# Benchtop liquid aspirator for labs with a vacuum line

**Who and why**
- Cell-culture and assay labs suck spent liquid out of plates, tubes and flasks all day. They have a vacuum line and want no pump or mains lead on the bench.

**What it is**
- A hand-held suction tool on a hose, a collecting bottle, and a stand that connects it to the lab's vacuum.

**Goals**
- Collects at least 3.5 L between emptyings. The opening is at least 60 mm, for pouring out and brushing clean.
- Stands on 250 mm width by 300 mm depth, under a shelf 550 mm above the bench.
- Empty mass at most 3.5 kg.
- The hand tool reaches 2 m from the bottle.
- Flow stops when the finger lets go. Pressing takes at most 10 N and 15 mm. A hands-free setting keeps it flowing.
- Controls survive a 60 N squeeze and a 1 N m twist.

**Vacuum**
- The line may pull to full vacuum, and the bottle must survive that.
- In use, the bottle settles 400 to 700 mbar below the room.
- No backflow if the line fails. No aerosol, bacteria or overflow reaches the line.

**Must fit**
- Pipette tips that take a cone 3.1 mm at its end, widening 0.07 mm per mm.
- Glass pipettes of 6.5 to 7.5 mm.
- Vacuum hose of 6 or 10 mm bore.
- One spare G1/4 port in the lid.

**Cleaning**
- Everything that liquid or aerosol can touch: steam at 121 °C for 20 minutes, lid loose.
- Stand: wiped with ethanol.

**Business**
- 3,000 a year, middle price.
- Made by a labware maker with plastics and sheet-metal shops. Blow moulds open in two halves only, with no moving base. Assembly is by hand.

---

## What the vacuum and the steam demand

Two loads rule the bottle: 1 bar from outside if the line pulls fully, and 121 °C in steam. The steam also limits the plastics and rubbers in the lid, filter, hoses and handpiece. The stand sees only ethanol, so whatever needs a fine setting belongs there.

The air path follows: handpiece, bottle, filter, regulator, check valve, vacuum line. The filter comes before the regulator, so the regulator stays clean and out of the steam. A regulator on the lid would save a hose, but it would have to be unscrewed before every steam cycle.

## A bottle that fits under the shelf

A slim bottle saves bench width but costs height. With 110 mm inside, 3.5 L stands 368 mm deep; with 146 mm, even 4 L stands only 239 mm. The hose over the lid arches to about 471 mm with the wide bottle, so the slim one would reach about 600 mm and miss the shelf. I take 155 mm outside, which holds 4 L up to the shoulder.

Glass would bear the vacuum easily. At the same 4.5 mm wall it weighs about 1.6 kg against 0.6 kg in PP, and takes the product from 2.8 to about 3.8 kg. PP it is, blow moulded.

For a short cylinder under outside pressure, p = 2.42 E/(1 − ν²)^0.75 × (t/D)^2.5 / (L/D − 0.45√(t/D)). With E = 1,300 MPa, ν = 0.4, t = 4.5, D = 150.5 and L = 220 mm, that gives 0.4 MPa, or 4 bar. Creep in a long hold takes much of this margin.

The neck is 69 mm inside. Its thread has two starts of pitch 4. One start with the same 8 mm lead would be 4.9 mm deep, more than the wall.

## A stand from two open sheets

The bottle stands loose in a 159 mm opening in a curved hood. The opening's edge rises from about 87 mm at the front, where the level can be seen, to about 207 mm at the back, where it steadies the bottle. The regulator stands behind the bottle.

Stainless 304 sheet, 2 mm thick, weighs about 1.9 kg over 0.12 m². At 3 mm the product would reach 3.8 kg, so 2 mm stays. A closed box can't be reached by roll and brake, so hood, top and back are one strip and the floor is another. Both are laser cut, which needs no press tool at 3,000 a year, then welded at both ends and powder coated.

## Stopping liquid without wetting a valve

A stopcock in the handpiece would put liquid on seats and seals that have to be cleaned. Instead, the silicone suction hose, 5 x 3 mm, runs right through the handle, and a sprung lever pinches it on an anvil. Released, the jaw stands 1.4 mm off the anvil, against 2 mm for two walls: a 30% squeeze.

The lever spring gives 73,000 × 0.9⁴/(8 × 5.5³ × 6.5) = 5.5 N/mm. Preloaded by 5 mm, on an arm of 12 mm against the jaw's 22 mm, it puts 15 N on the jaw. At the 10° stop it gives about 39 N, so the finger, on an arm of 59 mm, feels 39 × 12/59 = 8 N. The lever's end moves about 11 mm.

For hands-free flow, a knob at the rear turns round the hose. Its cam lifts the lever's tail by 4.7 mm and opens the jaw to 5.1 mm, enough to thread the 5 mm hose. A sprung ball holds the knob at both ends of its half turn.

Shells and nose bush are PP-GF30. The lever, knob, nose cap and tip adapter are PPS-GF40, stiffer for slim sections. The tip adapter's rear shank is 7 mm, like a glass pipette, so one silicone socket seals either.

## Holding the vacuum steady

A weight-loaded or electric regulator would add mass or a lead. A rubber diaphragm needs neither. Room air presses it down toward a seat, and a spring lifts it 1.5 mm clear. Compressed 14 mm at the seat, the 1.04 N/mm spring gives 14.5 N. On the fold's mean diameter of 20 mm (314 mm²) that balances at 460 mbar. The fold's own stiffness should raise this to about 600 mbar, an estimate. A nut on the stem sets each one at the works.

Below the seat, a rubber disc under a 0.2 N spring opens toward the line at about 27 mbar (0.2 N on 72 mm²) and shuts against backflow.

The filter is a water-repelling 0.2 micron PTFE membrane between two welded PP halves, changed whole. A PTFE tube inside the lid ends about 60 mm below the lid's air port and about 10 mm above the 4 L level, so incoming liquid is kept away from the outlet.

## One thread for nearly all ports

G1/4 serves the lid, regulator and feed-through. One counter nut is used four times, one hose nozzle twice and one O-ring, 13 x 1.5, six times. The air line's stepped barbs have crests of 7.4 and 11 mm for hoses of 6 and 10 mm bore.

## Making and buying

- **Injection moulding** covers the fittings, regulator bodies, filter halves, lid and handpiece. Walls are cored and drafted, and most inner threads come off unscrewing cores. The lid's core must be round to unscrew, so its three tilted ports are drilled in a jig.
- **Blow moulding** asks the bottle for round corners and a base that a two-part mould can release.
- **Compression moulding** makes the diaphragm, feet, lid seal and pipette socket, with small undercuts only.
- **Other processes:** the stem is turned, the check disc and label are die cut, and the springs are coiled.
- **Bought:** O-rings, screws, lock nut, detent ball, ear clamp, membrane, and tubes and hoses cut to length.

## Order of assembly

1. Weld and coat the stand; fit feet and label.
2. Build the diaphragm head and set its nut on a force gauge.
3. Stack the regulator, add its fittings and riser tube, and screw it to the floor. Fit the feed-through in the stand's top.
4. Fit the lid's nozzles, plug, nuts, seal and tube. Lower the bottle in and screw the lid on.
5. Weld the filter and push on its hoses.
6. Lay detent, bush, knob and lever in one shell and weld on the other. Turn the knob to hands-free, thread the hose, then fit the nose.

## Check against the brief

- **Volume and opening:** met, 4 L and 69 mm.
- **Bench space and height:** met by the stand, 206 x 255 mm and about 471 mm. The handpiece and its hose lie beside it.
- **Mass:** met, 2.8 kg.
- **Reach:** met. 2.5 m of hose less 0.16 m in the handle leaves 2.3 m.
- **Press force and travel:** met by calculation at the lever's end, 8 N and 11 mm. Pressed closer than 47 mm to the pivot, it takes more than 10 N. So the lever has a finger pad, 9 mm long, within its outer 12 mm, with a step of about 2 mm at the pad's inner edge, where 39 × 12/48 gives 9.8 N. Coiled springs vary by more than the 2% left, so the pad must end farther out or the springs be sorted by load. Before release the pad is to be tried with gloves and the force measured at that edge.
- **Flow stop and hands-free setting:** the sizes squeeze the hose by 30% and open it fully; leak-tightness is to be tested.
- **60 N squeeze:** about 103 MPa in the lever (60 × 40.5 mm on 23.6 mm³), against about 190 MPa for PPS-GF40. The sharp corner where the paddle meets the spring's housing isn't in this sum and needs a radius. The shells' weld, and the bridge on which the lever lands, are to be tested.
- **1 N m twist:** 46 MPa in the knob's stop lug, or 68 MPa if only its tip bears, against the same 190 MPa. The shell's rib is to be tested.
- **Full vacuum:** to be tested, because of creep and uneven blown walls. At 1 bar the formula needs E above 325 MPa, so the grade's creep modulus must be checked first.
- **400 to 700 mbar, backflow, filter retention:** to be tested, and overflow too, with liquids that could wet the membrane.
- **Tips, vacuum hose, spare port:** met by a 3.1 mm cone widening 0.07 mm per mm, barbs of 7.4 and 11 mm, and a plugged G1/4 port.
- **Glass pipettes:** to be tested at 7.5 mm, but first the socket's wall must be thinned: it stretches to about 10.9 mm, and the nose cap has 10.5 mm.
- **Steam:** materials chosen for it; welds and pinched hose to be tested.
- **Ethanol:** to be tested on the powder coat.
- **Middle price:** not costed; parts, tools and assembly have to be added up.

Weak spots still open:
- The bottle's base is nearly flat, with an estimated 7 MPa at work and 12 MPa at full vacuum. A dome would bear less, but our moulds can't release one. The pinch-off's long-term strength must be tested.
- Emptying means pulling the filter line off its barbs, at an estimated 50 N. The buyer must be asked whether this needs a quick coupling.
- The bottle lifts out by about 200 mm, which takes its nozzles to about 580 mm. Under a 550 mm shelf the stand must first be drawn forward, which the buyer has yet to agree to.

design.py (build123d, millimetres) builds the pieces and their assembly, and ends with product, the parts list, where each made piece names the folder of its shop programs. Its other words: bodies: what moves as one, the first standing still; joins: how the copies of a body hold; joints: a tree, each at 0 in the pose drawn; holds_by: the pair that keeps a setting, or hand, or load; lifts_off: kept on by its weight, or free to be pulled out; loose: taken away before the rest moves; stops: copies that meet at the end of a range; followers: pushed along until they touch; springs: their two ends; order: each copy with the way it comes from, and how far; show: about six seconds of the product at work; comes_out: pulls right out; bends: pressed aside as the other moves; in_place: wound, tied or threaded where it sits; carries: the load of its use; yearly: how many are made in a year; spec: the ratings, loads, sizes and flows of such a product. Part 1 of 2:

FILE: design.py
"""Benchtop liquid aspirator for an external vacuum supply: stand, regulator, 4 L bottle, filter and handpiece."""
from functools import cache
from math import asin, cos, pi, radians, sin, tan

from build123d import *


DRAFT = 1                                                   # degrees, on moulded walls
LEAN = tan(radians(DRAFT))
CUT, UP = Mode.SUBTRACT, (Align.CENTER, Align.CENTER, Align.MIN)

# Stand: hood, top and back are one strip, TIG welded to the floor at both ends and ground flush
SHEET, BEND_R = 2, 2
FOOT_H, STAND_TOP, STAND_D, STAND_W = 9, 209, 255, 170
HOOD_R, HOOD_W = 190, 206                                   # the rolled quarter, widest at its middle
HOOD_Z, HOOD_MID = STAND_TOP - HOOD_R, HOOD_R - SHEET / 2
FLOOR, FLOOR_W, FLOOR_BULGE = FOOT_H + SHEET, 184, 186
OPENING_D, BOTTLE_Y = 159, 93
FOOT_X, FOOT_Y, FOOT_HOLE = 75, (13, 241), 7
FOOT_D, FOOT_BARB, FOOT_STEM = 16, 9, 11
LABEL_W, LABEL_H, LABEL_T, LABEL_R, LABEL_ANGLE = 96, 42, 0.25, 3, 9

# Fittings: G1/4 (ISO 228), NPT 1/8 and M14 x 1, as major diameter and pitch
G14, NPT18, M14 = (13.16, 1.337), (10.3, 0.941), (14, 1)
G14_R, G14_HOLE, G14_L, G14_SHORT = G14[0] / 2, 13.5, 12, 6.5
NPT_TIP, NPT_MOUTH, NPT_TAPER = 10, 10.25, 1 / 16           # NPT 1/8 (ASME B1.20.1): major diameter at the male end and in the socket's mouth
HEX, NUT_H, NUT_FACE = 18, 5, (17, 0.6)
SEAT_D, SEAT_H = 16.8, 1.2                                  # recess of an O-ring 13 x 1.5 under a shoulder
RIM_D, RIM_BORE, SOCKET_GROOVE = 8, 5.6, 11.6               # groove of an O-ring 8 x 1.5, inside the thread's root
GROOVE_H = 1.6                                              # for rubber 2 thick
FLANGE_D, FLANGE_H, NOZZLE_STEP, NOZZLE_L = 19, 1.5, 23, 38
BARB_3, BARB_6, BARB_8, BARB_10 = 3.9, 7.4, 8.8, 11         # crests, for bores of 3, 6, 8 and 10
FEED_H, FEED_HEX, FEED_PORT, FEED_SHANK, FEED_TAIL = 19, 7.5, 19.3, 9, 23
PORT_L, PORT_HEX, ADAPTER_L, ADAPTER_HEX, NPT_L = 16, 5, 9, 3, 5.5
TUBE_D, TUBE_BORE, GRIP, NIPPLE_D = 10, 8, 0.09, 8.3        # PTFE tube, its press in the elbow, and the shank of a barbed nipple
ELBOW_X, ELBOW_D, ELBOW_SEAT, ELBOW_TILT, ELBOW_BORE = 48, 15, 17, 12, 5.8
RING_D, RING_H, KNURL_D, KNURL_H, KNURL_Z = 12.6, 7.5, 19, 18, 10
RISER_R, CLAMP_H, CLAMP_Z = 200, 7, 191

# Regulator: heights from the stand's floor, but the outlet's from the foot of the valve body
VALVE_X, VALVE_Y, SCREW_Y, SCREW_HOLE = 15, 214, 13, 4.2
M35 = (35, 1.5)
BASE_D, BASE_TOP_D, BASE_H, BASE_WEB, SUPPLY_Z, SUPPLY_X = 46, 36, 23, 9, 12, 20
TAP_L, TAP_DRILL = 8.6, (11.8, 10.7)
BODY_Z, BODY_H, BODY_D, BODY_BORE, BODY_WEB = 30, 49, 35.6, 27, 9
OUTLET_Z, OUTLET_X, BOSS_D = 26, 21, 25.5
BODY_TOP = BODY_Z + BODY_H
UNION_D, UNION_H, UNION_LIP, UNION_FLANGE = 40, 16.5, 2.5, 32.4
TAIL_T, GUIDE_T = 3.5, 2.5
DOME_D, DOME_H, DOME_WALL = 29, 30, 2
DIAPHRAGM_D, PAD_D, PAD_H = 30, 13, 4.5
VALVE_LIFT, SET_RANGE = 1.5, 2.5                            # to the seat; room for the nut to screw the spring plate down
STEM_D, STEM_L, STEM_HEAD, STEM_THREAD, STEM_SUNK, STEM_SLOT = 4, 30.5, (8, 1.5), 12, 1.2, (1, 1.2)
DISC_D, DISC_T, DISC_Z, DISC_LIFT = 13, 2, 36, 1.5
PLATE_D, PLATE_T = 17, 2
# Springs: wire, outside, active coils, free and fitted length
VALVE_SPRING = (1.1, 14, 6, 29.5, 17)
CHECK_SPRING = (0.5, 6.4, 14, 13, 12)
LEVER_SPRING = (0.9, 6.4, 6.5, 16.8, 11.8)                  # 15 N at the jaw, 9.8 N at most under the finger, at its pad's inner edge
DETENT_SPRING = (0.4, 3, 4, 5.8, 4.2)                       # 5 N on the ball, about 40 N mm at the knob
PLATE_Z = BODY_TOP + GUIDE_T + VALVE_SPRING[4]

# Bottle and cap
BOTTLE_D, BOTTLE_WALL, BOTTLE_HEEL, SHOULDER_Z, SHOULDER_R = 155, 4.5, 30, 252, 17
PUSH_UP, PUSH_UP_R = 2, 160                                 # an arch lifts the pinch-off, which bears 7 MPa at work and 12 at full vacuum
COLLAR_D, BEAD_D, BEAD_Z, NECK_D = 96, 102, 259, 78
NECK_THREAD, NECK_STARTS, THREAD_Z = (88, 4), 2, (270, 284)  # 83 mm neck at the root; it holds by 1.75 turns
NECK_LEAD = NECK_STARTS * NECK_THREAD[1]
CAP_Z, CAP_D, CAP_TOP_D, CAP_WALL = 265, 100, 87, 3.5
CAP_SKIRT, CAP_EDGE, CAP_H, CROWN_R, CAP_RIBS = 41, 63.5, 69, 155, 24
CAP_LEDGE, CAP_BORE, CAP_LEAD_IN, CAP_THREAD = CAP_EDGE - CAP_WALL, 80, 3, 37
SEAL_D, SEAL_T, SEAL_BORE, LEDGE_BORE, LIP_H = 81.6, 1.5, 69.4, 66.6, 1.4
SEAL_BEAD, SEAL_SQUEEZE = 1.5, 0.5                          # a bead meets the middle of the rim: 140 N, from 4.3 N m on the cap
BOTTLE_H = CAP_Z + CAP_LEDGE - SEAL_T - SEAL_BEAD + SEAL_SQUEEZE
PORT_TILT, PORT_TURN, LAND_D, LAND_T = 8, 60, 21, 4
NUB_R, NUB_D, NUB_H, NUB_SPREAD = 39.5, 4.2, 5, 7.25
HEAD_H, PLUG_D, INLET_L = 6, 20, 29
DIP_L, INLET_TAIL, INLET_PLAIN = 55, 25, 2.5

# Filter and its silicone hoses, 10 x 6
FILTER_D, FILTER_T, FILTER_BARB, FILTER_STEP, FILTER_TILT = 64, 3.5, 32, 20, 28
MEMBRANE_D, MEMBRANE_T, MEMBRANE_GAP, FILTER_ROOM = 57, 0.2, 0.16, 53
FILTER_SEAM, FILTER_RIBS = 60, [(12, 4, 0), (12, 10, 15), (24, 17, 7.5)]  # ribs: count, inner radius, first angle
RIDGE, SHEAR = 0.4, 0.25                                    # what melts in an ultrasonic weld: an energy director's height, a shear joint's overlap
# An energy director in section (across, into the face): it stands in a well, which its melt fills
WELL, DIRECTOR = [(-0.6, -RIDGE), (0.6, -RIDGE), (0.6, RIDGE / 2), (-0.6, RIDGE / 2)], [(0, -RIDGE), (0.5, 0.35), (-0.5, 0.35)]
HOSE_D, HOSE_BORE, CUFF_D, KINK_R = 10, 6, 11.4, 25

# Handpiece: x runs back from the tip, y is up, and the shells part at z = 0
HANDLE = [(70, -8.5, 8.5, 8.4), (93, -9.5, 9.2, 9), (118, -10.4, 10, 9.7), (138, -11, 12, 10.4), (152, -11.5, 14.8, 11.1),
          (166, -12.5, 16.2, 11.8), (178, -14.6, 16.2, 12), (189, -16.2, 15.4, 12), (198, -14.8, 13.4, 11.5), (204, -10.8, 10.6, 10.4)]  # x, bottom, top, half width
FRONT, REAR, WALL = HANDLE[0][0], HANDLE[-1][0], 2
CROWN_X, CROWN_Y, CROWN_WALL, THUMB_SLOPE = 159, 15.5, 1.8, 11.5  # a flat for the thumb rises from the lever's slot to the crown
FIN_X, FIN_Y, FIN_W = 188, -19.3, 10
NOSE_THREAD, SPIGOT_X, NOSE_X, NOSE_D, NOSE_GAP, MOUTH_D = (12, 1.25), 62, 41, 17, 0.4, 8
CONE_D, CONE_TAPER, CONE_L = 3.1, 0.07, 38.5                # takes a pipette tip: tip cone 10
PIPETTE_D, SOCKET_D, SOCKET_BORE = 7, 10, 6.2               # takes a Pasteur pipette (ISO 7712) or other glass of 6.5 to 7.5
SEAT_X, SOCKET_X, PIPETTE_X = 46, 48, 57.5                  # the tip adapter's seat in the cap, the socket's mouth and its floor
STOP_D, STOP_T, BARB_L = 9.2, 1.5, 10
STOP_X = SPIGOT_X - STOP_T
SUCTION_D, SUCTION_BORE, WAY_D, RIB_T = 5, 3, 5.8, 1.2
PIVOT, AXLE_D, AXLE_L, SWING = (137, 5), 3, 13.6, 10
SPRING_X, SPRING_Y, BRIDGE_Y = 125, 4.1, 4.8
JAW_X, JAW_R, PINCH, RAMP = 159, 1.2, 1.4, 22               # the jaw closes to 0.7 of two walls, and opens to 5.1 on the cam and 5.3 at the stop
PINCH_L, PINCH_SLIT = 8, 0.04                               # the hose is round again so far from the jaw; its shut bore is a hairline
BUSH_D, BUSH_COLLAR, BUSH_GRIP = 8.4, 12.2, 0.06            # the shells close tight on the bush
FRONT_WALL, BUSH_SEAT, BUSH_END = 3, 114, 119
LEVER_W, SLOT_X, SLOT_W = 9, (118.5, 143), 9.8
PADDLE = [(77, 20.2, 21.2, 1.5), (80, 19.4, 21.7, 4), (90, 18, 21.2, 5.8), (105, 15.7, 19.9, 6.2), (118, 13.9, 18.5, 5.8), (130, 13, 17.2, 5)]
FINGER_PAD = (80, 89, 23.2, 7)                              # from, to, top, width; closer than 47 to the pivot, a press takes more than 10 N
KNOB_D, KNOB_L, SHANK_D, CAM_X, CAM_T, CAM_THROW = 20, 16, 9, 165, 4, 2.35
LUG_X, LUG_T, LUG_L, BEARING_X = 195.3, 3, 4.5, 170.5
DETENT_X, BALL_D, NOTCH = 180, 3, 0.7                       # the ball drops so far into the knob's shank at each end of its turn
BALL_Z, POCKET_Z = SHANK_D / 2 + BALL_D / 2 - NOTCH, 10.5
PEGS, PEG_D = [(92, -6.8), (106, 6.9), (135, -7.9), (180, 12.3), (186, -12.8)], 2
TIP_AT, HEADING, PITCH = (236, -195, 3), 73, 5
COIL_AT, COIL_R, COIL_HALVES = (-70, 333), 65, 11           # the rest of the 2.5 m suction hose


def turned(*points, mode=Mode.ADD):
    """Revolves the outline (radius, height) about Z; a third number rounds that corner."""
    with BuildSketch(Plane.XZ) as outline:
        Polygon(*[p[:2] for p in points], align=None)
        for p in points:
            if len(p) > 2:
                fillet(outline.vertices().sort_by_distance((p[0], p[1], 0))[0], p[2])
    return revolve(outline.sketch, Axis.Z, mode=mode)


def drafted(d, z0, z1, mode=Mode.ADD):
    """A round post or hole about Z that is d across at z0 and narrows toward z1."""
    return turned((0, z0), (d / 2, z0), (d / 2 - LEAN * abs(z1 - z0), z1), (0, z1), mode=mode)


def hexagon(z0, z1):
    with BuildSketch(Plane.XY.offset(z0)) as flats:
        RegularPolygon(HEX / 2, 6, major_radius=False)
        fillet(flats.vertices(), 1)
    extrude(flats.sketch, z1 - z0, taper=DRAFT)


def ribs(count, d, width, z0, z1):
    """Grip ribs whose crests lie on d at z0."""
    with BuildSketch(Plane.XY.offset(z0)) as crests:
        with PolarLocations(d / 2 - 0.9, count):
            Rectangle(1.8, width)
    extrude(crests.sketch, z1 - z0, taper=0.7)


def barbs(crest, z0, z1, count, depth=0.5):
    step = (z1 - z0) / count
    return [p for i in range(count) for p in ((crest / 2 - depth, z0 + i * step), (crest / 2, z0 + i * step))] + [(crest / 2 - depth, z1)]


def make_ring(d, bore, height):
    with BuildPart() as ring:
        Cylinder(d / 2, height, align=UP)
        Cylinder(bore / 2, height, align=UP, mode=CUT)
    return ring.part


def make_spring(sizes):
    wire, outer, _, _, fitted = sizes
    return make_ring(outer, outer - 2 * wire, fitted)


def make_o_ring(bore, cord):
    with BuildPart() as ring:
        Torus((bore + cord) / 2, cord / 2)
    return ring.part


def make_tube(path, d, bore, cuffs=()):
    """A tube along a path. A hose swells over the barb in each end; its bore is drawn unstretched"""
    with BuildSketch() as section:
        Circle(d / 2)
        Circle(bore / 2, mode=CUT)
    ends = [Plane(path @ end, z_dir=path % end) * section.face() for end in (0, 1)]
    with BuildPart() as tube:
        add(Solid(Shell([*ends, *(face for rim in ends[0].wires() for face in Shell.sweep(rim, path).faces())])))
        for end, length in enumerate(cuffs):
            with BuildPart(mode=Mode.PRIVATE) as cuff:
                turned((d / 2 - 1, 0), (CUFF_D / 2, 0), (CUFF_D / 2, length - 2), (d / 2 - 0.3, length), (d / 2 - 1, length))
            add(Plane(path @ end, z_dir=(path % end) * (1 - 2 * end)) * cuff.part)
    return tube.part


# ---- Stand

def on_hood(x, angle, radius):
    return Vector(x, HOOD_R - radius * cos(angle), HOOD_Z + radius * sin(angle))


def hood_edge(angle):
    """Half the hood's width: from above its edges swell in a bow round the bottle."""
    return STAND_W / 2 + 2 * (HOOD_W - STAND_W) * cos(angle) * (1 - cos(angle))


def opening(count):
    """(x, angle on the hood) round the opening, which is a circle from above."""
    turns = [2 * pi * i / count for i in range(count)]
    reach = [HOOD_R - BOTTLE_Y + OPENING_D / 2 * cos(t) for t in turns]
    return [(OPENING_D / 2 * sin(t), pi / 2 - asin(y / HOOD_MID)) for t, y in zip(turns, reach)]


FEET = [(x, y) for y in FOOT_Y for x in (-FOOT_X, FOOT_X)]
VALVE_SCREWS = [(VALVE_X, VALVE_Y + y) for y in (-SCREW_Y, SCREW_Y)]
FEED_AT = (VALVE_X + ELBOW_X, 233)


def make_stand():
    with BuildPart() as hood:
        with BuildSketch(Plane.YZ):
            with Locations((HOOD_R, HOOD_Z)):
                Circle(HOOD_R)
                Circle(HOOD_R - SHEET, mode=CUT)
                Rectangle(HOOD_R, HOOD_R, align=(Align.MAX, Align.MIN), mode=Mode.INTERSECT)
        extrude(amount=HOOD_W, both=True)
        radii = (HOOD_MID - SHEET, HOOD_MID + SHEET)
        for side in (-1, 1):                                # bulged edges and opening, cut square to the sheet
            angles = [pi / 2 * i / 16 for i in range(-1, 18)]
            rims = [[on_hood(side * hood_edge(a), a, r) for a in angles] for r in radii]
            add(Solid.extrude(Face.make_surface_from_curves(*map(Edge.make_spline, rims)), (side * HOOD_W, 0, 0)), mode=CUT)
        add(Solid.make_loft([Wire([Edge.make_spline([on_hood(x, a, r) for x, a in opening(48)], periodic=True)]) for r in radii], ruled=True), mode=CUT)
    with BuildPart() as stand:
        with BuildSketch(Plane.YZ):
            with BuildLine():
                FilletPolyline((HOOD_R, STAND_TOP - SHEET / 2), (STAND_D - SHEET / 2, STAND_TOP - SHEET / 2), (STAND_D - SHEET / 2, FLOOR), radius=BEND_R + SHEET / 2)
            trace(line_width=SHEET)
        extrude(amount=STAND_W / 2, both=True)
        add(hood.part)
        with Locations((*FEED_AT, STAND_TOP)):
            Hole(G14_HOLE / 2, SHEET)
    return stand.part


def make_stand_floor():
    corner = BEND_R + SHEET
    with BuildPart() as floor:                              # its front edge turns up to meet the hood
        with BuildSketch(Plane.YZ):
            with BuildLine():
                FilletPolyline((SHEET / 2, HOOD_Z), (SHEET / 2, FLOOR - SHEET / 2), (STAND_D, FLOOR - SHEET / 2), radius=BEND_R + SHEET / 2)
            trace(line_width=SHEET)
        extrude(amount=STAND_W / 2, both=True)
        with BuildSketch(Plane.XY.offset(FOOT_H)):          # it swells round the bottle
            with BuildLine():
                edge = ThreePointArc((STAND_W / 2, corner), (FLOOR_W / 2, (corner + FLOOR_BULGE) / 2), (STAND_W / 2, FLOOR_BULGE))
                Line(edge @ 1, edge @ 0)
            make_face()
            mirror(about=Plane.YZ)
        extrude(amount=SHEET, dir=(0, 0, 1))
        with Locations(Pos(0, 0, FOOT_H)):
            with Locations(*FEET):
                Cylinder(FOOT_HOLE / 2, SHEET, align=UP, mode=CUT)
            with Locations(*VALVE_SCREWS):
                Cylinder(SCREW_HOLE / 2, SHEET, align=UP, mode=CUT)
    return floor.part


def make_foot():
    with BuildPart() as foot:                               # its barb is pulled up through the floor
        turned((0, 0), (FOOT_D / 2 - 1.2, 0, 1), (FOOT_D / 2, FOOT_H), (FOOT_HOLE / 2, FOOT_H), (FOOT_HOLE / 2, FLOOR), (FOOT_BARB / 2, FLOOR),
               (FOOT_BARB / 2, FLOOR + 1), (2.9, FLOOR + 5), (2.7, FLOOR + FOOT_STEM, 1), (0, FLOOR + FOOT_STEM))
    return foot.part


def make_label():
    with BuildPart() as label:                              # lies on z = 0 at its middle, curved like the hood
        with Locations((0, 0, -HOOD_R)):
            Cylinder(HOOD_R + LABEL_T, 2 * LABEL_W, rotation=(0, 90, 0))
            Cylinder(HOOD_R, 2 * LABEL_W, rotation=(0, 90, 0), mode=CUT)
        with BuildSketch():
            RectangleRounded(LABEL_W, LABEL_H, LABEL_R)
        extrude(amount=5, both=True, mode=Mode.INTERSECT)
    return label.part


# ---- Fittings: z = 0 is the shoulder, and the male thread points down

def make_hose_nozzle(flange=True):
    with BuildPart() as nozzle:                             # stepped barb DN 6/10 on G1/4
        turned((RIM_BORE / 2, -G14_L), (G14_R, -G14_L), (G14_R, 0), (5.75, 0), (5.75, 8), (4.9, 8), *barbs(BARB_10, 9, NOZZLE_STEP - 1, 3),
               (3.2, NOZZLE_STEP), *barbs(BARB_6, NOZZLE_STEP + 2, NOZZLE_L, 3), (2.1, NOZZLE_L), (2.25, NOZZLE_STEP - 1), (2.5, NOZZLE_STEP - 4))
        with Locations((0, -7, FLANGE_H), (0, 7, FLANGE_H)):  # spanner flats, 10
            Box(12, 4, 6.5, align=UP, mode=CUT)
        if flange:
            add(make_ring(FLANGE_D, 10, FLANGE_H))
    return nozzle.part


def make_supply_nozzle():
    return make_hose_nozzle(flange=False)


def socket(floor, mouth):
    """A G1/4 socket: the nozzle lands on a rim at floor, and squeezes the O-ring round it."""
    turned((0, floor), (RIM_D / 2, floor), (RIM_D / 2, floor - SEAT_H), (SOCKET_GROOVE / 2, floor - SEAT_H), (SOCKET_GROOVE / 2, floor - 0.4),
           (G14_R, floor - 0.4), (G14_R, mouth), (0, mouth), mode=CUT)


def nipple(tip, shoulder):
    """The outline of a barbed nipple for the PTFE tube, pointing down"""
    root, crest = NIPPLE_D / 2, BARB_8 / 2
    return [(0, tip), (root - 0.4, tip), (crest, tip + 2.5), (root - 0.1, tip + 2.5), (crest, tip + 5), (root, tip + 5), (root, shoulder)]


def make_feed_through():
    with BuildPart() as feed:
        turned(*nipple(-FEED_TAIL, -FEED_SHANK), (G14_R, -FEED_SHANK), (G14_R, 0), (HEX / 2 - 0.2, 0), (HEX / 2 - 0.4, FEED_H, 0.5), (0, FEED_H))
        hexagon(0, FEED_HEX)
        socket(FEED_PORT - G14_L, FEED_H)
        drafted(RIM_BORE, FEED_PORT - G14_L, -FEED_TAIL, CUT)
    return feed.part


def adapter(hex_z, length):
    """The outside of an adapter: G1/4, a round collar over the O-ring, and a hexagon."""
    turned((0, -G14_SHORT), (G14_R, -G14_SHORT), (G14_R, 0), (HEX / 2 - 0.1, 0), (HEX / 2, hex_z), (0, hex_z))
    hexagon(hex_z, length)


def make_port_adapter():
    with BuildPart() as fitting:
        adapter(PORT_HEX, PORT_L)
        socket(PORT_L - G14_L, PORT_L)
        drafted(RIM_BORE, PORT_L - G14_L, -G14_SHORT, CUT)
    return fitting.part


def make_elbow_adapter():
    with BuildPart() as fitting:                            # G1/4 to NPT 1/8, which wedges and seals on its taper
        adapter(ADAPTER_HEX, ADAPTER_L)
        turned((0, -G14_SHORT), (3.3, -G14_SHORT), (3.5, 1), ((NPT_MOUTH - NPT_TAPER * (ADAPTER_L - 1)) / 2, 1), (NPT_MOUTH / 2, ADAPTER_L), (0, ADAPTER_L), mode=CUT)
    return fitting.part


ELBOW_REACH = ELBOW_X - OUTLET_X - ADAPTER_L + NPT_L


def make_elbow():
    with BuildPart() as barrel:
        turned((0, -ELBOW_D / 2), (ELBOW_D / 2, -ELBOW_D / 2, 2), (ELBOW_D / 2, 13, 1.5), ((NPT_TIP + NPT_TAPER * (ELBOW_REACH - 13.5)) / 2, 13.5),
               (NPT_TIP / 2, ELBOW_REACH), (0, ELBOW_REACH))
    with BuildPart() as elbow:                              # NPT 1/8 toward -x, M14 x 1 and a spigot for the tube upward
        spigot, top = TUBE_BORE / 2 + GRIP / 2, ELBOW_SEAT + RING_H + 2
        turned((0, 0), (6.6, 0), (6.6, 9), (M14[0] / 2, 9), (M14[0] / 2, ELBOW_SEAT), (spigot, ELBOW_SEAT), (spigot, top - 1.5), (spigot - 0.2, top), (0, top))
        add(barrel.part.rotate(Axis.Y, -90))
        drafted(5.9, top, 0, CUT)
        with Locations(Pos(-ELBOW_REACH, 0, 0) * Rot(0, 90, 0)):
            Cone(ELBOW_BORE / 2, ELBOW_BORE / 2 - 0.25, ELBOW_REACH + 4, align=UP, mode=CUT)
    return elbow.part


def make_locking_ring():
    with BuildPart() as ring:                               # the nut's cone closes it on the tube
        bore = TUBE_D / 2 - GRIP / 2
        turned((bore + 0.15, 0), (RING_D / 2 + 0.05, 0), (RING_D / 2 - 0.05, RING_H - 2), (bore + 0.85, RING_H), (bore, RING_H), (bore, RING_H - 2.8))
    return ring.part


def make_knurled_nut():
    with BuildPart() as nut:
        top = ELBOW_SEAT + RING_H - KNURL_Z
        turned((M14[0] / 2, 0), (KNURL_D / 2 - 0.3, 0), (KNURL_D / 2 - 0.55, KNURL_H, 1), (5.2, KNURL_H), (5.25, top + 0.5), (5.72, top + 0.5),
               (RING_D / 2 - 0.05, top - 2), (RING_D / 2 + 0.1, top - 2), (RING_D / 2 + 0.15, top - 6), (M14[0] / 2, top - 6))
        ribs(24, KNURL_D + 0.4, 1.6, 0, KNURL_H - 1.5)
    return nut.part


def make_counter_nut():
    with BuildPart() as nut:                                # its round face bears all round in the cap's dome
        Cylinder(NUT_FACE[0] / 2, NUT_FACE[1], align=UP)
        hexagon(NUT_FACE[1], NUT_H)
        Cylinder(G14_R, NUT_H, align=UP, mode=CUT)
    return nut.part


def make_inlet_nozzle():
    with BuildPart() as nozzle:                             # stepped barb DN 3/5 on G1/4; glass-filled, so that the slim barb bears a knock
        turned(*nipple(-INLET_TAIL, -G14_L), (G14_R, -G14_L), (G14_R, 0), (3.2, 0), (3.2, HEAD_H), (3.05, HEAD_H + 1.2), (2.7, HEAD_H + 2),
               (2.7, 14), (2.9, 14), (2.8, 17), (2, 19), (BARB_3 / 2 - 0.2, 22), (BARB_3 / 2, 22), (BARB_3 / 2 - 0.05, INLET_L - 3), (1.65, INLET_L), (0, INLET_L))
        hexagon(0, HEAD_H)
        turned((0, -INLET_TAIL), (2.9, -INLET_TAIL), (2.6, HEAD_H - 3), (1.25, HEAD_H - 1), (0.85, INLET_L), (0, INLET_L), mode=CUT)
    return nozzle.part


def make_blanking_screw():
    with BuildPart() as screw:
        turned((4, -G14_L), (G14_R, -G14_L), (G14_R, 0), (PLUG_D / 2 - 0.9, 0), (PLUG_D / 2 - 1, HEAD_H, 0.5), (0, HEAD_H), (0, 3), (3.8, 3))
        ribs(8, PLUG_D, 4, 0, HEAD_H - 0.6)
    return screw.part


def make_inlet_tube():
    with BuildPart() as tube:                               # ends above the 4 L level; its bevel faces away from the outlet
        add(make_ring(TUBE_D, TUBE_BORE, DIP_L + TUBE_D))
        split(bisect_by=Plane((0, 0, DIP_L), z_dir=(1, 0, 1)), keep=Keep.BOTTOM)
    return tube.part


def make_riser():
    tilt = radians(ELBOW_TILT)
    straight = (FEED_AT[1] - VALVE_Y - RISER_R * (1 - cos(tilt))) / sin(tilt)
    way = Vector(0, sin(tilt), cos(tilt))
    with BuildLine() as path:                               # from the elbow's centre
        lower = Line(way * ELBOW_SEAT, way * straight)
        bow = TangentArc(lower @ 1, lower @ 1 + Vector(0, 1 - cos(tilt), sin(tilt)) * RISER_R, tangent=way)
        Line(bow @ 1, (0, (bow @ 1).Y, STAND_TOP - FEED_SHANK - FLOOR - BODY_Z - OUTLET_Z))
    return make_tube(path.wire(), TUBE_D, TUBE_BORE)


def make_ear_clamp():
    with BuildPart() as clamp:
        with BuildSketch():
            Circle(TUBE_D / 2 + 0.8)
            with Locations((TUBE_D / 2 + 2.2, 0)):
                RectangleRounded(3.2, 6, 1.2)
                RectangleRounded(1.6, 4.4, 0.5, mode=CUT)
            Circle(TUBE_D / 2, mode=CUT)
        extrude(amount=CLAMP_H)
    return clamp.part


# ---- Regulator

BASE_PORTS = [(Pos(SUPPLY_X, 0, SUPPLY_Z) * Rot(0, -90, 0), 5, SUPPLY_X - 3), (Pos(0, 0, BASE_H) * Rot(180, 0, 0), 9, BASE_H - BASE_WEB)]  # mouth, bore, depth


def make_valve_base(tapped=True):
    with BuildPart() as base:
        foot, wall, web = BASE_D / 2, BASE_TOP_D / 2, BASE_WEB + 3
        turned((0, BASE_WEB - 2.5), (8, BASE_WEB - 2.5), (8.8, BASE_WEB), (15, BASE_WEB), (15.2, 7), (foot - 5.2, 6.5), (foot - 3.2, 0), (foot, 0), (foot - 0.03, 1.5),
               (foot - 2.5, 9.5, 0.6), (wall, 10), (wall - 0.3, BASE_H - 0.5, 2), (wall - 3, BASE_H - 0.5), (wall - 3.2, web), (9.9, web), (9.7, BASE_H), (0, BASE_H))
        with Locations(Pos(SUPPLY_X, 0, SUPPLY_Z) * Rot(0, -90, 0)):
            Cylinder(9.6, SUPPLY_X - 7, align=UP)
        with BuildSketch(Plane.YZ.offset(SUPPLY_X)):        # the port's face runs down to the floor
            Polygon((-10.4, 0), (10.4, 0), (10.2, SUPPLY_Z), (-10.2, SUPPLY_Z), align=None)
            with Locations((0, SUPPLY_Z)):
                Circle(10.2)
        extrude(amount=-3)
        with Locations((SUPPLY_X, 0, 0)):
            Box(10, 30, BASE_H, align=(Align.MIN, Align.CENTER, Align.MIN), mode=CUT)
        with Locations((0, -SCREW_Y), (0, SCREW_Y)):        # screw bosses
            Cone(3.5, 3.7, BASE_WEB + 1, align=UP)
            Cylinder(1.4, BASE_WEB - 0.5, align=UP, mode=CUT)
        for port, bore, depth in BASE_PORTS:                # both ports are cored, then drilled and tapped G1/4
            with Locations(port):
                Cylinder(SEAT_D / 2, SEAT_H, align=UP, mode=CUT)
                Cone(5.5, 5.3, TAP_DRILL[1] - 1, align=UP, mode=CUT)
                Cone(bore / 2 + 0.2, bore / 2, depth, align=UP, mode=CUT)
                if tapped:
                    Cylinder(G14_R, TAP_L, align=UP, mode=CUT)
                    Cylinder(TAP_DRILL[0] / 2, TAP_DRILL[1], align=UP, mode=CUT)
                    with Locations((0, 0, TAP_DRILL[1])):
                        Cone(TAP_DRILL[0] / 2, 0, 0.3 * TAP_DRILL[0], align=UP, mode=CUT)
    return base.part


def make_check_housing():
    with BuildPart() as housing:                            # holds the lower union nut captive; a hexagon key of 10 screws it in
        top, seat = BODY_Z - BASE_H, DISC_Z - CHECK_SPRING[4] - BASE_H
        turned((2.5, -G14_SHORT), (G14_R, -G14_SHORT), (G14_R, 0), (9.6, 0), (9.7, top - TAIL_T), (UNION_FLANGE / 2, top - TAIL_T), (UNION_FLANGE / 2 - 0.05, top), (13.1, top),
               (13.05, top + 2.8), (11.2, top + 2.8), (11.1, top), (3.55, top), (3.45, seat), (2.65, seat))
        with BuildSketch(Plane.XY.offset(top)):
            RegularPolygon(5.15, 6, major_radius=False, rotation=30)
        extrude(amount=-4.5, taper=DRAFT, mode=CUT)
        for inner, z in ((5.4, DISC_Z - DISC_LIFT), (DISC_D / 2 + 0.3, DISC_Z + DISC_T + 0.5)):  # six posts stop and guide the disc
            with BuildSketch(Plane.XY.offset(top)):
                with PolarLocations((inner + 9) / 2, 6):
                    Rectangle(9 - inner, 2 + (inner < 6) * 0.4)
            extrude(amount=z - BODY_Z, taper=DRAFT)
    return housing.part


SEAT_Z = BODY_H - PAD_H - VALVE_LIFT


def make_valve_body():
    with BuildPart() as body:
        thread, waist, check = M35[0] / 2, BODY_D / 2, DISC_Z + DISC_T - BODY_Z
        turned((0, 0), (thread, 0), (thread, 11), (waist - 1, 11), (waist - 1, 12.5), (waist, 12.5), (waist, 38), (waist - 1, 38), (waist - 1, 39.5),
               (thread, 39.5), (thread, BODY_H), (0, BODY_H))
        with Locations(*[(0, 0, OUTLET_Z - 0.75 + 4 * i) for i in range(-2, 3)]):
            Torus(waist + 0.2, 0.6, mode=CUT)
        with Locations(Pos(OUTLET_X, 0, OUTLET_Z) * Rot(0, -90, 0)):
            Cone(BOSS_D / 2 - 0.3, BOSS_D / 2, 14, align=UP)
            with BuildPart(mode=Mode.PRIVATE) as relief:    # cores the boss
                turned((9.6, 0), (11.2, 0), (11.1, 3), (9.7, 3))
            add(relief.part, mode=CUT)
        bore = BODY_BORE / 2                                # inside: check seat below the web, regulating seat above
        turned((0, 0), (15.5, 0), (15.5, GROOVE_H), (bore, GROOVE_H), (bore - 0.15, BODY_WEB), (6.2, BODY_WEB), (5.6, check), (4.8, check), (4.2, BODY_WEB), (2.9, BODY_WEB + 1),
               (2.5, SEAT_Z - 1), (3, SEAT_Z), (4, SEAT_Z), (4.7, SEAT_Z - 1), (5.2, BODY_WEB + 3), (bore - 0.35, BODY_WEB + 3), (bore, BODY_H - GROOVE_H),
               (DIAPHRAGM_D / 2 + 0.4, BODY_H - GROOVE_H), (DIAPHRAGM_D / 2 + 0.4, BODY_H), (0, BODY_H), mode=CUT)
        with Locations(Pos(OUTLET_X, 0, OUTLET_Z) * Rot(0, -90, 0)):
            Cylinder(SEAT_D / 2, SEAT_H, align=UP, mode=CUT)
            Cylinder(G14_R, 11, align=UP, mode=CUT)
    return body.part


def make_union_nut():
    with BuildPart() as nut:                                # its lip bears on z = 0
        mouth = UNION_LIP - UNION_H
        turned((M35[0] / 2, mouth), (UNION_D / 2 - 0.4, mouth), (UNION_D / 2 - 0.6, UNION_LIP, 0.8), (DOME_D / 2 + 0.3, UNION_LIP), (DOME_D / 2 + 0.3, 0),
               (UNION_FLANGE / 2 + 0.43, 0), (UNION_FLANGE / 2 + 0.48, -2.8), (M35[0] / 2, -2.8))
        ribs(16, UNION_D + 0.4, 3.6, mouth, UNION_LIP - 0.8)
    return nut.part


def make_diaphragm():
    with BuildPart() as diaphragm:                          # rim clamped, fold free, pad moulded over the stem's head
        rim, pad, low = DIAPHRAGM_D / 2, PAD_D / 2, -GROOVE_H - 0.2
        turned((0, -PAD_H), (pad, -PAD_H, 0.5), (pad + 0.1, -1.5), (pad + 1.3, -1.5, 0.5), (10, -3.4, 1.8), (12.3, -1.3), (13.4, -1.3), (13.5, low), (rim, low), (rim, 0.2),
               (13.5, 0.2), (13.4, -0.4), (12.2, -0.4), (10, -2.3, 1), (pad + 1.5, -0.6), (pad, -0.6), (pad - 0.2, 0), (0, 0))
        add(make_valve_stem().moved(Pos(0, 0, -STEM_SUNK)), mode=CUT)
    return diaphragm.part


def make_valve_stem():
    with BuildPart() as stem:                               # M4 at its top, and a slot to hold it by while the nut is set
        head, r = STEM_HEAD[0] / 2, STEM_D / 2
        turned((0, -STEM_HEAD[1]), (head, -STEM_HEAD[1]), (head, 0), (r, 0), (r, STEM_L - 0.5), (r - 0.5, STEM_L), (0, STEM_L))
        with Locations((0, 0, STEM_L - STEM_SLOT[1])):
            Box(2 * STEM_D, *STEM_SLOT, align=UP, mode=CUT)
    return stem.part


def make_stem_guide():
    with BuildPart() as guide:                              # clamps the diaphragm and seats the spring
        top = PLATE_Z - PLATE_T - VALVE_LIFT - SET_RANGE - BODY_TOP
        turned((2.25, 0), (UNION_FLANGE / 2, 0), (UNION_FLANGE / 2 - 0.05, GUIDE_T), (5.5, GUIDE_T), (5.4, GUIDE_T + 1.5), (4.3, GUIDE_T + 1.5), (4.1, top), (2.1, top))
        with PolarLocations(10, 2):                         # vents
            Cylinder(1, GUIDE_T, align=UP, mode=CUT)
    return guide.part


def make_spring_plate():
    with BuildPart() as plate:
        turned((2.15, -PLATE_T), (5.4, -PLATE_T), (5.5, 0), (PLATE_D / 2, 0), (PLATE_D / 2 - 0.05, PLATE_T), (2.15, PLATE_T))
    return plate.part


def make_spring_cap():
    with BuildPart() as cap:
        r, top = DOME_D / 2, DOME_D / 2 - LEAN * DOME_H
        turned((r - DOME_WALL, 0), (UNION_FLANGE / 2, 0), (UNION_FLANGE / 2 - 0.05, GUIDE_T), (r, GUIDE_T), (top, DOME_H, 4), (0, DOME_H),
               (0, DOME_H - DOME_WALL), (top - DOME_WALL, DOME_H - DOME_WALL, 2))
        with Locations((0, 0, DOME_H)):                     # vent
            Hole(1, DOME_WALL)
    return cap.part


def make_check_disc():
    with BuildPart() as disc:
        Cylinder(DISC_D / 2, DISC_T, align=UP)
    return disc.part


def make_screw():
    with BuildPart() as screw:                              # tapping screw 3.5 x 9.5
        turned((0, -9.5), (0.35, -9.5), (1.75, -6.7), (1.75, 0), (3.3, 0), (3.3, 1.7), (2.25, 2.9), (0, 2.9))
    return screw.part


def make_lock_nut():
    with BuildPart() as nut:                                # ISO 10511 M4
        with BuildSketch():
            RegularPolygon(3.5, 6, major_radius=False)
        extrude(amount=3.2)
        Cylinder(3.3, 5, align=UP)
        Hole(STEM_D / 2)
    return nut.part


# ---- Bottle and filter

def bottle_shape(wall=0, extra=0):
    """The solid bottle, less a wall; extra carries the neck on past the rim."""
    body, neck, thread = BOTTLE_D / 2, NECK_D / 2, NECK_THREAD[0] / 2
    half = [(body, 0, BOTTLE_HEEL), (body, SHOULDER_Z - 3, SHOULDER_R), (COLLAR_D / 2, SHOULDER_Z, 2), (COLLAR_D / 2, BEAD_Z - 2.5),
            (BEAD_D / 2, BEAD_Z - 1.5, 0.8), (BEAD_D / 2, BEAD_Z + 0.5, 0.8), (neck, BEAD_Z + 2.5, 2), (neck, THREAD_Z[0] - 4), (thread, THREAD_Z[0]),
            (thread, THREAD_Z[1]), (neck, THREAD_Z[1] + 5), (neck, BOTTLE_H + extra)]
    points = half + [(-p[0], *p[1:]) for p in half[::-1]]
    with BuildPart() as shape:
        with BuildSketch(Plane.XZ) as outline:
            Polygon(*[p[:2] for p in points], align=None)
            for p in points:
                if len(p) > 2:
                    fillet(outline.vertices().sort_by_distance((p[0], p[1], 0))[0], p[2])
            if wall:
                offset(amount=-wall)
            split(bisect_by=Plane.YZ)
        revolve()
        with Locations(Pos(0, 0, PUSH_UP - PUSH_UP_R) * Rot(0, 90, 0)):  # the arch runs along the mould's pull
            Cylinder(PUSH_UP_R + wall, BOTTLE_D, mode=CUT)
    return shape.part


def make_bottle():
    with BuildPart() as bottle:                             # 4 L below the shoulder
        add(bottle_shape())
        add(bottle_shape(BOTTLE_WALL, 10), mode=CUT)
    return bottle.part


# Filter, spare and inlet port, square to the cap's crown
PORTS = [Rot(0, 0, 120 * i) * Pos(0, 0, CAP_H - CROWN_R) * Rot(0, PORT_TILT, 0) * Pos(0, 0, CROWN_R + 0.3) for i in range(3)]


def make_cap(drilled=True):
    with BuildPart() as cap:
        skirt, top, thread, bore = CAP_D / 2 - 2, CAP_TOP_D / 2, NECK_THREAD[0] / 2, CAP_BORE / 2
        turned((0, 0), (CAP_D / 2 + 0.2, 0, 0.6), (CAP_D / 2 + 0.1, 3.5), (skirt, 3.5), (skirt - 0.6, CAP_SKIRT, 1.5), (top + 0.4, CAP_SKIRT + 2.5, 1.5),
               (top, CAP_EDGE, 1), (0, CAP_EDGE))
        with BuildPart(mode=Mode.PRIVATE) as crown:
            with BuildSketch(Plane.XZ):
                with Locations((0, CAP_H - CROWN_R)):
                    Circle(CROWN_R)
                with Locations((0, CAP_EDGE - 1)):
                    Rectangle(top - 2, 10, align=Align.MIN, mode=Mode.INTERSECT)
            revolve()
        add(crown.part)
        with BuildPart(mode=Mode.PRIVATE) as rib:
            turned((0, 2), (2.7, 2), (2.25, CAP_SKIRT - 0.5, 2), (0, CAP_SKIRT - 0.5))
        with PolarLocations(skirt - 0.8, CAP_RIBS, 7.5):
            add(rib.part)
        with BuildPart(mode=Mode.PRIVATE) as nub:
            turned((0, -1), (NUB_D / 2, -1), (NUB_D / 2 - 0.15, NUB_H, 1.8), (0, NUB_H))
        for side in (-1, 1):
            with Locations((0, 0, CAP_EDGE + 0.4)), PolarLocations(NUB_R, 6, side * NUB_SPREAD):
                add(nub.part)
        turned((0, 0), (thread + 0.7, 0), (thread + 0.5, CAP_LEAD_IN - 0.5), (thread, CAP_LEAD_IN), (thread, CAP_THREAD), (bore + 0.3, CAP_SKIRT),
               (bore, CAP_LEDGE - SEAL_T - 0.8), (SEAL_D / 2, CAP_LEDGE - SEAL_T), (SEAL_D / 2, CAP_LEDGE),
               (SEAL_BORE / 2 - 0.1, CAP_LEDGE), (SEAL_BORE / 2 - 0.2, CAP_LEDGE - LIP_H), (0, CAP_LEDGE - LIP_H), mode=CUT)
        with BuildSketch(Plane.XZ):                         # the inside is round all over, so that its core can unscrew
            with Locations((0, CAP_H - CROWN_R)):
                Circle(CROWN_R - CAP_WALL)
            Rectangle(LEDGE_BORE / 2, CAP_H, align=Align.MIN, mode=Mode.INTERSECT)
        revolve(mode=CUT)
        with Locations(*PORTS):                             # a land for each fitting, and the recess for its O-ring
            with Locations((0, 0, -1.5)):
                Cone(LAND_D / 2 + 0.5, LAND_D / 2, 1.5, align=UP)
            with Locations((0, 0, -SEAT_H)):
                Cone(SEAT_D / 2 - 0.05, SEAT_D / 2 + 0.2, SEAT_H, align=UP, mode=CUT)
            if drilled:
                Cylinder(G14_HOLE / 2, 4 * LAND_T, mode=CUT)
    return cap.part


def make_cap_seal():
    with BuildPart() as seal:                               # 40 Shore A; z = 0 is its back, which snaps into a groove in the cap
        rim, crest = (NECK_D - BOTTLE_WALL) / 2, -SEAL_T - SEAL_BEAD
        turned((SEAL_BORE / 2, 0), (SEAL_BORE / 2, -SEAL_T), (rim - 0.9, -SEAL_T), (rim - 0.3, crest, 0.3), (rim + 0.3, crest, 0.3), (rim + 0.9, -SEAL_T),
               (SEAL_D / 2, -SEAL_T), (SEAL_D / 2, 0))
    return seal.part


def make_membrane():
    with BuildPart() as membrane:
        Cylinder(MEMBRANE_D / 2, MEMBRANE_T, align=UP)
    return membrane.part


def make_filter_half(rim, grid):
    """z = 0 is the membrane; rim is the outline of the half's edge, and grid its ribs."""
    with BuildPart() as half:                               # raised rim and hub; stepped barb for hose of 6 to 10 bore
        room, face = FILTER_ROOM / 2, FILTER_T - 0.6
        turned((room, 0), *rim, (room + 1.5, FILTER_T), (room + 1, face), (14, face + 0.5), (13.5, FILTER_T + 0.5), (5.6, FILTER_T + 0.8, 1), (5.3, 10), (4.5, 10),
               *barbs(BARB_10, 12, FILTER_STEP - 1, 2, 0.9), (3.2, FILTER_STEP), *barbs(BARB_6, FILTER_STEP + 2, FILTER_BARB, 2),
               (2.1, FILTER_BARB), (2.25, FILTER_STEP - 1), (3.2, FILTER_STEP - 4), (3.4, 2), (room, 1))
        with BuildSketch():                                 # ribs carry the membrane
            for count, inner, first in grid:
                with PolarLocations(inner, count, first):
                    Rectangle(room + 0.5 - inner, 0.9, align=(Align.MIN, Align.CENTER))
        extrude(amount=2.2)
    return half.part


SEAM_MOUTH = [(FILTER_SEAM / 2, -1.2), (FILTER_SEAM / 2 + 2 * SHEAR, -1.9)]  # leads the outlet half in, and traps the melt


def make_filter_inlet():
    return make_filter_half([(FILTER_SEAM / 2, 0), *SEAM_MOUTH, (FILTER_D / 2, SEAM_MOUTH[1][1], 0.4), (FILTER_D / 2, FILTER_T, 1)], FILTER_RIBS[:1])


def make_filter_outlet(welded=True):
    edge, seam, seat = FILTER_D / 2, FILTER_SEAM / 2, MEMBRANE_D / 2 + 0.3
    moulded = [(seam + SHEAR, -MEMBRANE_GAP), (seam + SHEAR, 2.1)]
    melted = [(seam, -MEMBRANE_GAP), *[(r, -z - MEMBRANE_GAP) for r, z in SEAM_MOUTH], (seam + 1.1, 1.8), (seam + 1.1, 2.15)]
    with BuildPart() as outlet:                             # its spigot melts into the inlet half as a shear joint
        add(make_filter_half([(seat, 0), (seat, -MEMBRANE_GAP), *(melted if welded else moulded), (edge, 2.2), (edge, FILTER_T, 0.5)], FILTER_RIBS))
        if not welded:                                      # a ridge all round melts into the membrane's backing
            for section, mode in ((WELL, CUT), (DIRECTOR, Mode.ADD)):
                turned(*[((FILTER_ROOM + MEMBRANE_D) / 4 + r, z) for r, z in section], mode=mode)
    return outlet.part


CAP_AT = Pos(0, BOTTLE_Y, FLOOR + CAP_Z) * Rot(0, 0, PORT_TURN)
KINK = FILTER_TILT - PORT_TILT
FILTER_AT = CAP_AT * PORTS[0] * Pos(KINK_R, 0, NOZZLE_L) * Rot(0, KINK, 0) * Pos(-KINK_R, 0, FILTER_BARB)
FEED = Pos(*FEED_AT, STAND_TOP)


def point(place, x=0, y=0, z=0):
    return (place * Pos(x, y, z)).position


def way(place, x=0, y=0, z=1):
    return point(place, x, y, z) - place.position


def make_short_hose():
    with BuildLine() as path:
        low = Line((0, 0, NOZZLE_STEP), (0, 0, NOZZLE_L))
        bow = TangentArc(low @ 1, low @ 1 + Vector(1 - cos(radians(KINK)), 0, sin(radians(KINK))) * KINK_R, tangent=(0, 0, 1))
        Line(bow @ 1, bow @ 1 + (bow % 1) * (FILTER_BARB - FILTER_STEP))
    return make_tube(path.wire(), HOSE_D, HOSE_BORE, (NOZZLE_L - NOZZLE_STEP, FILTER_BARB - FILTER_STEP))


def make_long_hose():
    arch = [(37, 160, 461), (44, 187, 466), (56, 217, 455), (66, 243, 418), (69, 249, 374), (67, 240, 310)]
    with BuildLine() as path:
        first = Line(point(FILTER_AT, z=FILTER_STEP + MEMBRANE_GAP), point(FILTER_AT, z=FILTER_BARB + MEMBRANE_GAP))
        bow = Spline(first @ 1, *arch, point(FEED, z=FEED_PORT + NOZZLE_L), tangents=(first % 1, (0, 0, -1)), tangent_scalars=(1, 1))
        Line(bow @ 1, point(FEED, z=FEED_PORT + NOZZLE_STEP))
    return make_tube(path.wire(), HOSE_D, HOSE_BORE, (FILTER_BARB - FILTER_STEP, NOZZLE_L - NOZZLE_STEP))


# ---- Handpiece

def lofted(rows, wall=0):
    """A smooth body along x through elliptical sections (x, bottom, top, half width), less a wall."""
    lines = [Edge.make_spline([Vector(row[0], row[k]) for row in rows]) for k in (1, 2, 3)]
    rims = []
    for i in range(25):
        x = rows[0][0] + (rows[-1][0] - rows[0][0]) * i / 24
        y0, y1, half = (line.distance_to_with_closest_points(Edge.make_line((x, -50), (x, 50)))[1].Y for line in lines)
        across = Plane((x, (y0 + y1) / 2, 0), x_dir=(0, 1, 0), z_dir=(1, 0, 0))
        rims.append(Wire([Edge.make_ellipse((y1 - y0) / 2 - wall, half - wall, across, a, a + 180) for a in (90, 270)]))
    return Solid.make_loft(rims)


def web(*points, taper=-DRAFT, mode=Mode.ADD):
    """A rib of that outline across both shells, thinnest where they part; with a positive taper, a window."""
    with BuildSketch() as plan:
        Polygon(*points, align=None)
    extrude(plan.sketch, 13, both=True, taper=taper, mode=mode)


def block(x0, x1, y0, y1, taper=-DRAFT, mode=Mode.ADD):
    web((x0, y0), (x1, y0), (x1, y1), (x0, y1), taper=taper, mode=mode)


def crown(y):
    """Cuts away what stands over the flat crown at y, and over the thumb's flat before it."""
    low = y - (CROWN_X - PIVOT[0]) * tan(radians(THUMB_SLOPE))
    web((PIVOT[0], low), (CROWN_X, y), (REAR, y), (REAR, 30), (PIVOT[0], 30), mode=CUT)


def along_x(d, x0, x1, mode=Mode.ADD):
    with Locations(Pos(x0, 0, 0) * Rot(0, 90, 0)):
        Cylinder(d / 2, x1 - x0, align=UP, mode=mode)


def lever_slot():
    with BuildPart() as slot:
        with BuildSketch():
            Polygon((SLOT_X[0], BRIDGE_Y + 0.3), (PIVOT[0] - 6, BRIDGE_Y + 0.3), (PIVOT[0] - 6, 1), (SLOT_X[1], 1), (SLOT_X[1], 20), (SLOT_X[0], 20), align=None)
        extrude(amount=SLOT_W / 2, both=True, taper=3)
    return slot.part


def bush_neck(less=0):
    """The square by which the shells key the nose bush; it stands on a corner."""
    with BuildPart() as neck:
        with BuildSketch(Plane.YZ.offset(FRONT)):
            RectangleRounded(BUSH_D - less, BUSH_D - less, 2.4 - less / 2, rotation=45)
        extrude(amount=FRONT_WALL + 0.1 + less)
    return neck.part


def make_nose_bush():
    with BuildPart() as bore:                               # narrowest in its middle; a funnel catches the hose as it is threaded
        r = WAY_D / 2
        turned((0, SPIGOT_X), (r + 0.27, SPIGOT_X), (r, (SPIGOT_X + BUSH_END) / 2), (r + 0.25, BUSH_END - 2), (BUSH_D / 2 - 0.6, BUSH_END), (0, BUSH_END))
    with BuildPart() as bush:                               # M12 x 1.25 for the nose cap; two seats far apart hold it rigid, and it guides the hose
        along_x(NOSE_THREAD[0], SPIGOT_X, FRONT)
        collar = add(bush_neck()).bounding_box().max.X
        along_x(BUSH_COLLAR, collar, collar + 2)
        along_x(BUSH_D, collar, BUSH_END)
        add(bore.part.rotate(Axis.Y, 90), mode=CUT)
    return bush.part

@cache
def handle():
    """Both shells as one body."""
    with BuildPart() as room:                               # inside
        add(lofted(HANDLE, WALL))
        block(FRONT + FRONT_WALL, REAR - 2.5, -30, 30, DRAFT, Mode.INTERSECT)
        crown(CROWN_Y - CROWN_WALL)
        arch, floor, anvil = SLOT_X[0] + 1, -WAY_D / 2, -SUCTION_D / 2
        ramp = (CAM_X - 1, anvil - (CAM_X - 1 - JAW_X - JAW_R) * tan(radians(RAMP)))
        block(BUSH_SEAT, BUSH_SEAT + 1.5, -20, 20, mode=CUT)                           # the bush's rear seat
        web((arch, BRIDGE_Y), (arch, -floor), (SPRING_X + 2.5, -floor), (SPRING_X + 5.5, SPRING_Y), (SPRING_X + 5.5, BRIDGE_Y),
            taper=-0.6, mode=CUT)                                                      # the spring's bridge, which leads the hose under it
        block(arch, arch + 2.5, floor - RIB_T, BRIDGE_Y, -0.6, CUT)                    # its arch, where the lever lands
        block(arch, JAW_X, floor - RIB_T, floor, -0.6, CUT)                            # floor and side rails of the hose's way
        block(arch, JAW_X - 4, 0.5 - RIB_T, 0.5, -0.6, CUT)
        web((JAW_X - JAW_R, anvil), (JAW_X - JAW_R, -20), (JAW_X + 0.6, -20), (JAW_X + 0.6, anvil - 1.6), (ramp[0], ramp[1] - RIB_T), ramp,
            (JAW_X + JAW_R, anvil), taper=-0.6, mode=CUT)                              # anvil, with a ramp that leads the hose over it
        block(BEARING_X, BEARING_X + 1.5, -20, 20, mode=CUT)                           # the knob's front bearing
        with BuildSketch():
            with Locations(PIVOT):
                Circle(AXLE_D / 2 + 1.6)
        extrude(amount=13, both=True, taper=-DRAFT, mode=CUT)
        with BuildSketch():
            with Locations(*PEGS):
                Circle(PEG_D / 2 + 1.2)
        extrude(amount=13, both=True, taper=-DRAFT, mode=CUT)
    with BuildPart() as body:
        add(lofted(HANDLE))
        block(FRONT + 0.01, REAR - 0.01, -30, 30, DRAFT, Mode.INTERSECT)
        crown(CROWN_Y)
        with BuildSketch():                                 # finger stop, on which it lies
            Polygon((FIN_X - 9, -13.6), (FIN_X - 2.5, FIN_Y), (FIN_X + 2.5, FIN_Y), (FIN_X + 4.5, -13.6), align=None)
            fillet(vertices().group_by(Axis.Y)[0], 2)
        extrude(amount=FIN_W / 2, both=True, taper=2)
        with Locations((REAR - 1.8, 0, -10.4), (REAR - 1.8, 0, 10.4)):                 # index marks for the knob
            Sphere(1.1)
        add(room.part, mode=CUT)
        add(lever_slot(), mode=CUT)
        with Locations(Pos(SPRING_X, SPRING_Y) * Rot(-90, 0, 0)):                      # the spring's seat
            Cylinder(LEVER_SPRING[1] / 2 + 0.2, 2, align=UP, mode=CUT)
        add(bush_neck(BUSH_GRIP), mode=CUT)
        along_x(BUSH_D - BUSH_GRIP, BUSH_SEAT - 1, BUSH_END, CUT)
        with BuildSketch(Plane.XZ):                         # the hose's way through arch and rails flares toward the jaw
            Polygon((BUSH_END, 0), (JAW_X - 3, 0), (JAW_X - 3, WAY_D), (JAW_X - 12, WAY_D / 2), (BUSH_END, WAY_D / 2), align=None)
            mirror(about=Plane.XZ)
        extrude(amount=WAY_D / 2 + 0.05, both=True, mode=CUT)
        along_x(SHANK_D + 0.3, BEARING_X - 1, REAR, CUT)
        with Locations(PIVOT):
            Cylinder(AXLE_D / 2 + 0.15, AXLE_L + 0.4, mode=CUT)
    return body.part


def weld_lines():
    """The middle of a shell's rim: below, and above on both sides of the lever's slot."""
    lower = Edge.make_spline([Vector(x, bottom + WALL / 2) for x, bottom, _, _ in HANDLE])
    upper = Edge.make_spline([Vector(x, top - WALL / 2) for x, _, top, _ in HANDLE])
    knee = Vector(CROWN_X, CROWN_Y - CROWN_WALL / 2)
    thumb = Edge.make_line(knee + Vector(SLOT_X[1] + 1 - CROWN_X, 0).rotate(Axis.Z, THUMB_SLOPE), knee)
    return lower.trim(0.01, 0.98), upper.trim(0.01, 0.35), thumb, Edge.make_line(knee + Vector(1, 0), (FIN_X, knee.Y))


def make_near_shell(welded=True):
    with BuildPart() as shell:
        add(handle())
        split(bisect_by=Plane.XY, keep=Keep.TOP)
        for path in () if welded else weld_lines():         # energy directors
            for section, mode in ((WELL, CUT), (DIRECTOR, Mode.ADD)):
                with BuildSketch(Plane(path @ 0, x_dir=Vector(0, 0, 1).cross(path % 0), z_dir=path % 0)):
                    Polygon(*section, align=None)
                sweep(path=path, mode=mode)
        with Locations(*PEGS):
            Cylinder(PEG_D / 2 + 0.1, 5, mode=CUT)
    return shell.part


def make_far_shell():
    with BuildPart() as stop:                               # a rib ends the turn of the knob's lug both ways, and a boss holds the detent
        block(LUG_X, LUG_X + 2.2, -20, 20)
        with Locations((DETENT_X, 0, -13)):
            Cone(BALL_D / 2 + 1.5, BALL_D / 2 + 1.3, 13, align=UP)
        add(lofted(HANDLE, WALL / 2), mode=Mode.INTERSECT)
        split(bisect_by=Plane.XY.offset(-LUG_T / 2), keep=Keep.BOTTOM)
        along_x(SHANK_D + 0.6, BEARING_X, REAR, CUT)
    with BuildPart() as peg:
        turned((0, 0), (PEG_D / 2, 0), (PEG_D / 2, 1.4), (PEG_D / 2 - 0.35, 2), (0, 2))
    with BuildPart() as shell:
        add(handle())
        split(bisect_by=Plane.XY, keep=Keep.BOTTOM)
        add(stop.part)
        with Locations((DETENT_X, 0, -POCKET_Z)):
            Cone(BALL_D / 2 + 0.08, BALL_D / 2 + 0.18, POCKET_Z, align=UP, mode=CUT)
        with Locations(*PEGS):
            add(peg.part)
    return shell.part


def make_detent_ball():
    with BuildPart() as ball:
        Sphere(BALL_D / 2)
    return ball.part


SPRING_TOP = SPRING_Y + LEVER_SPRING[4]
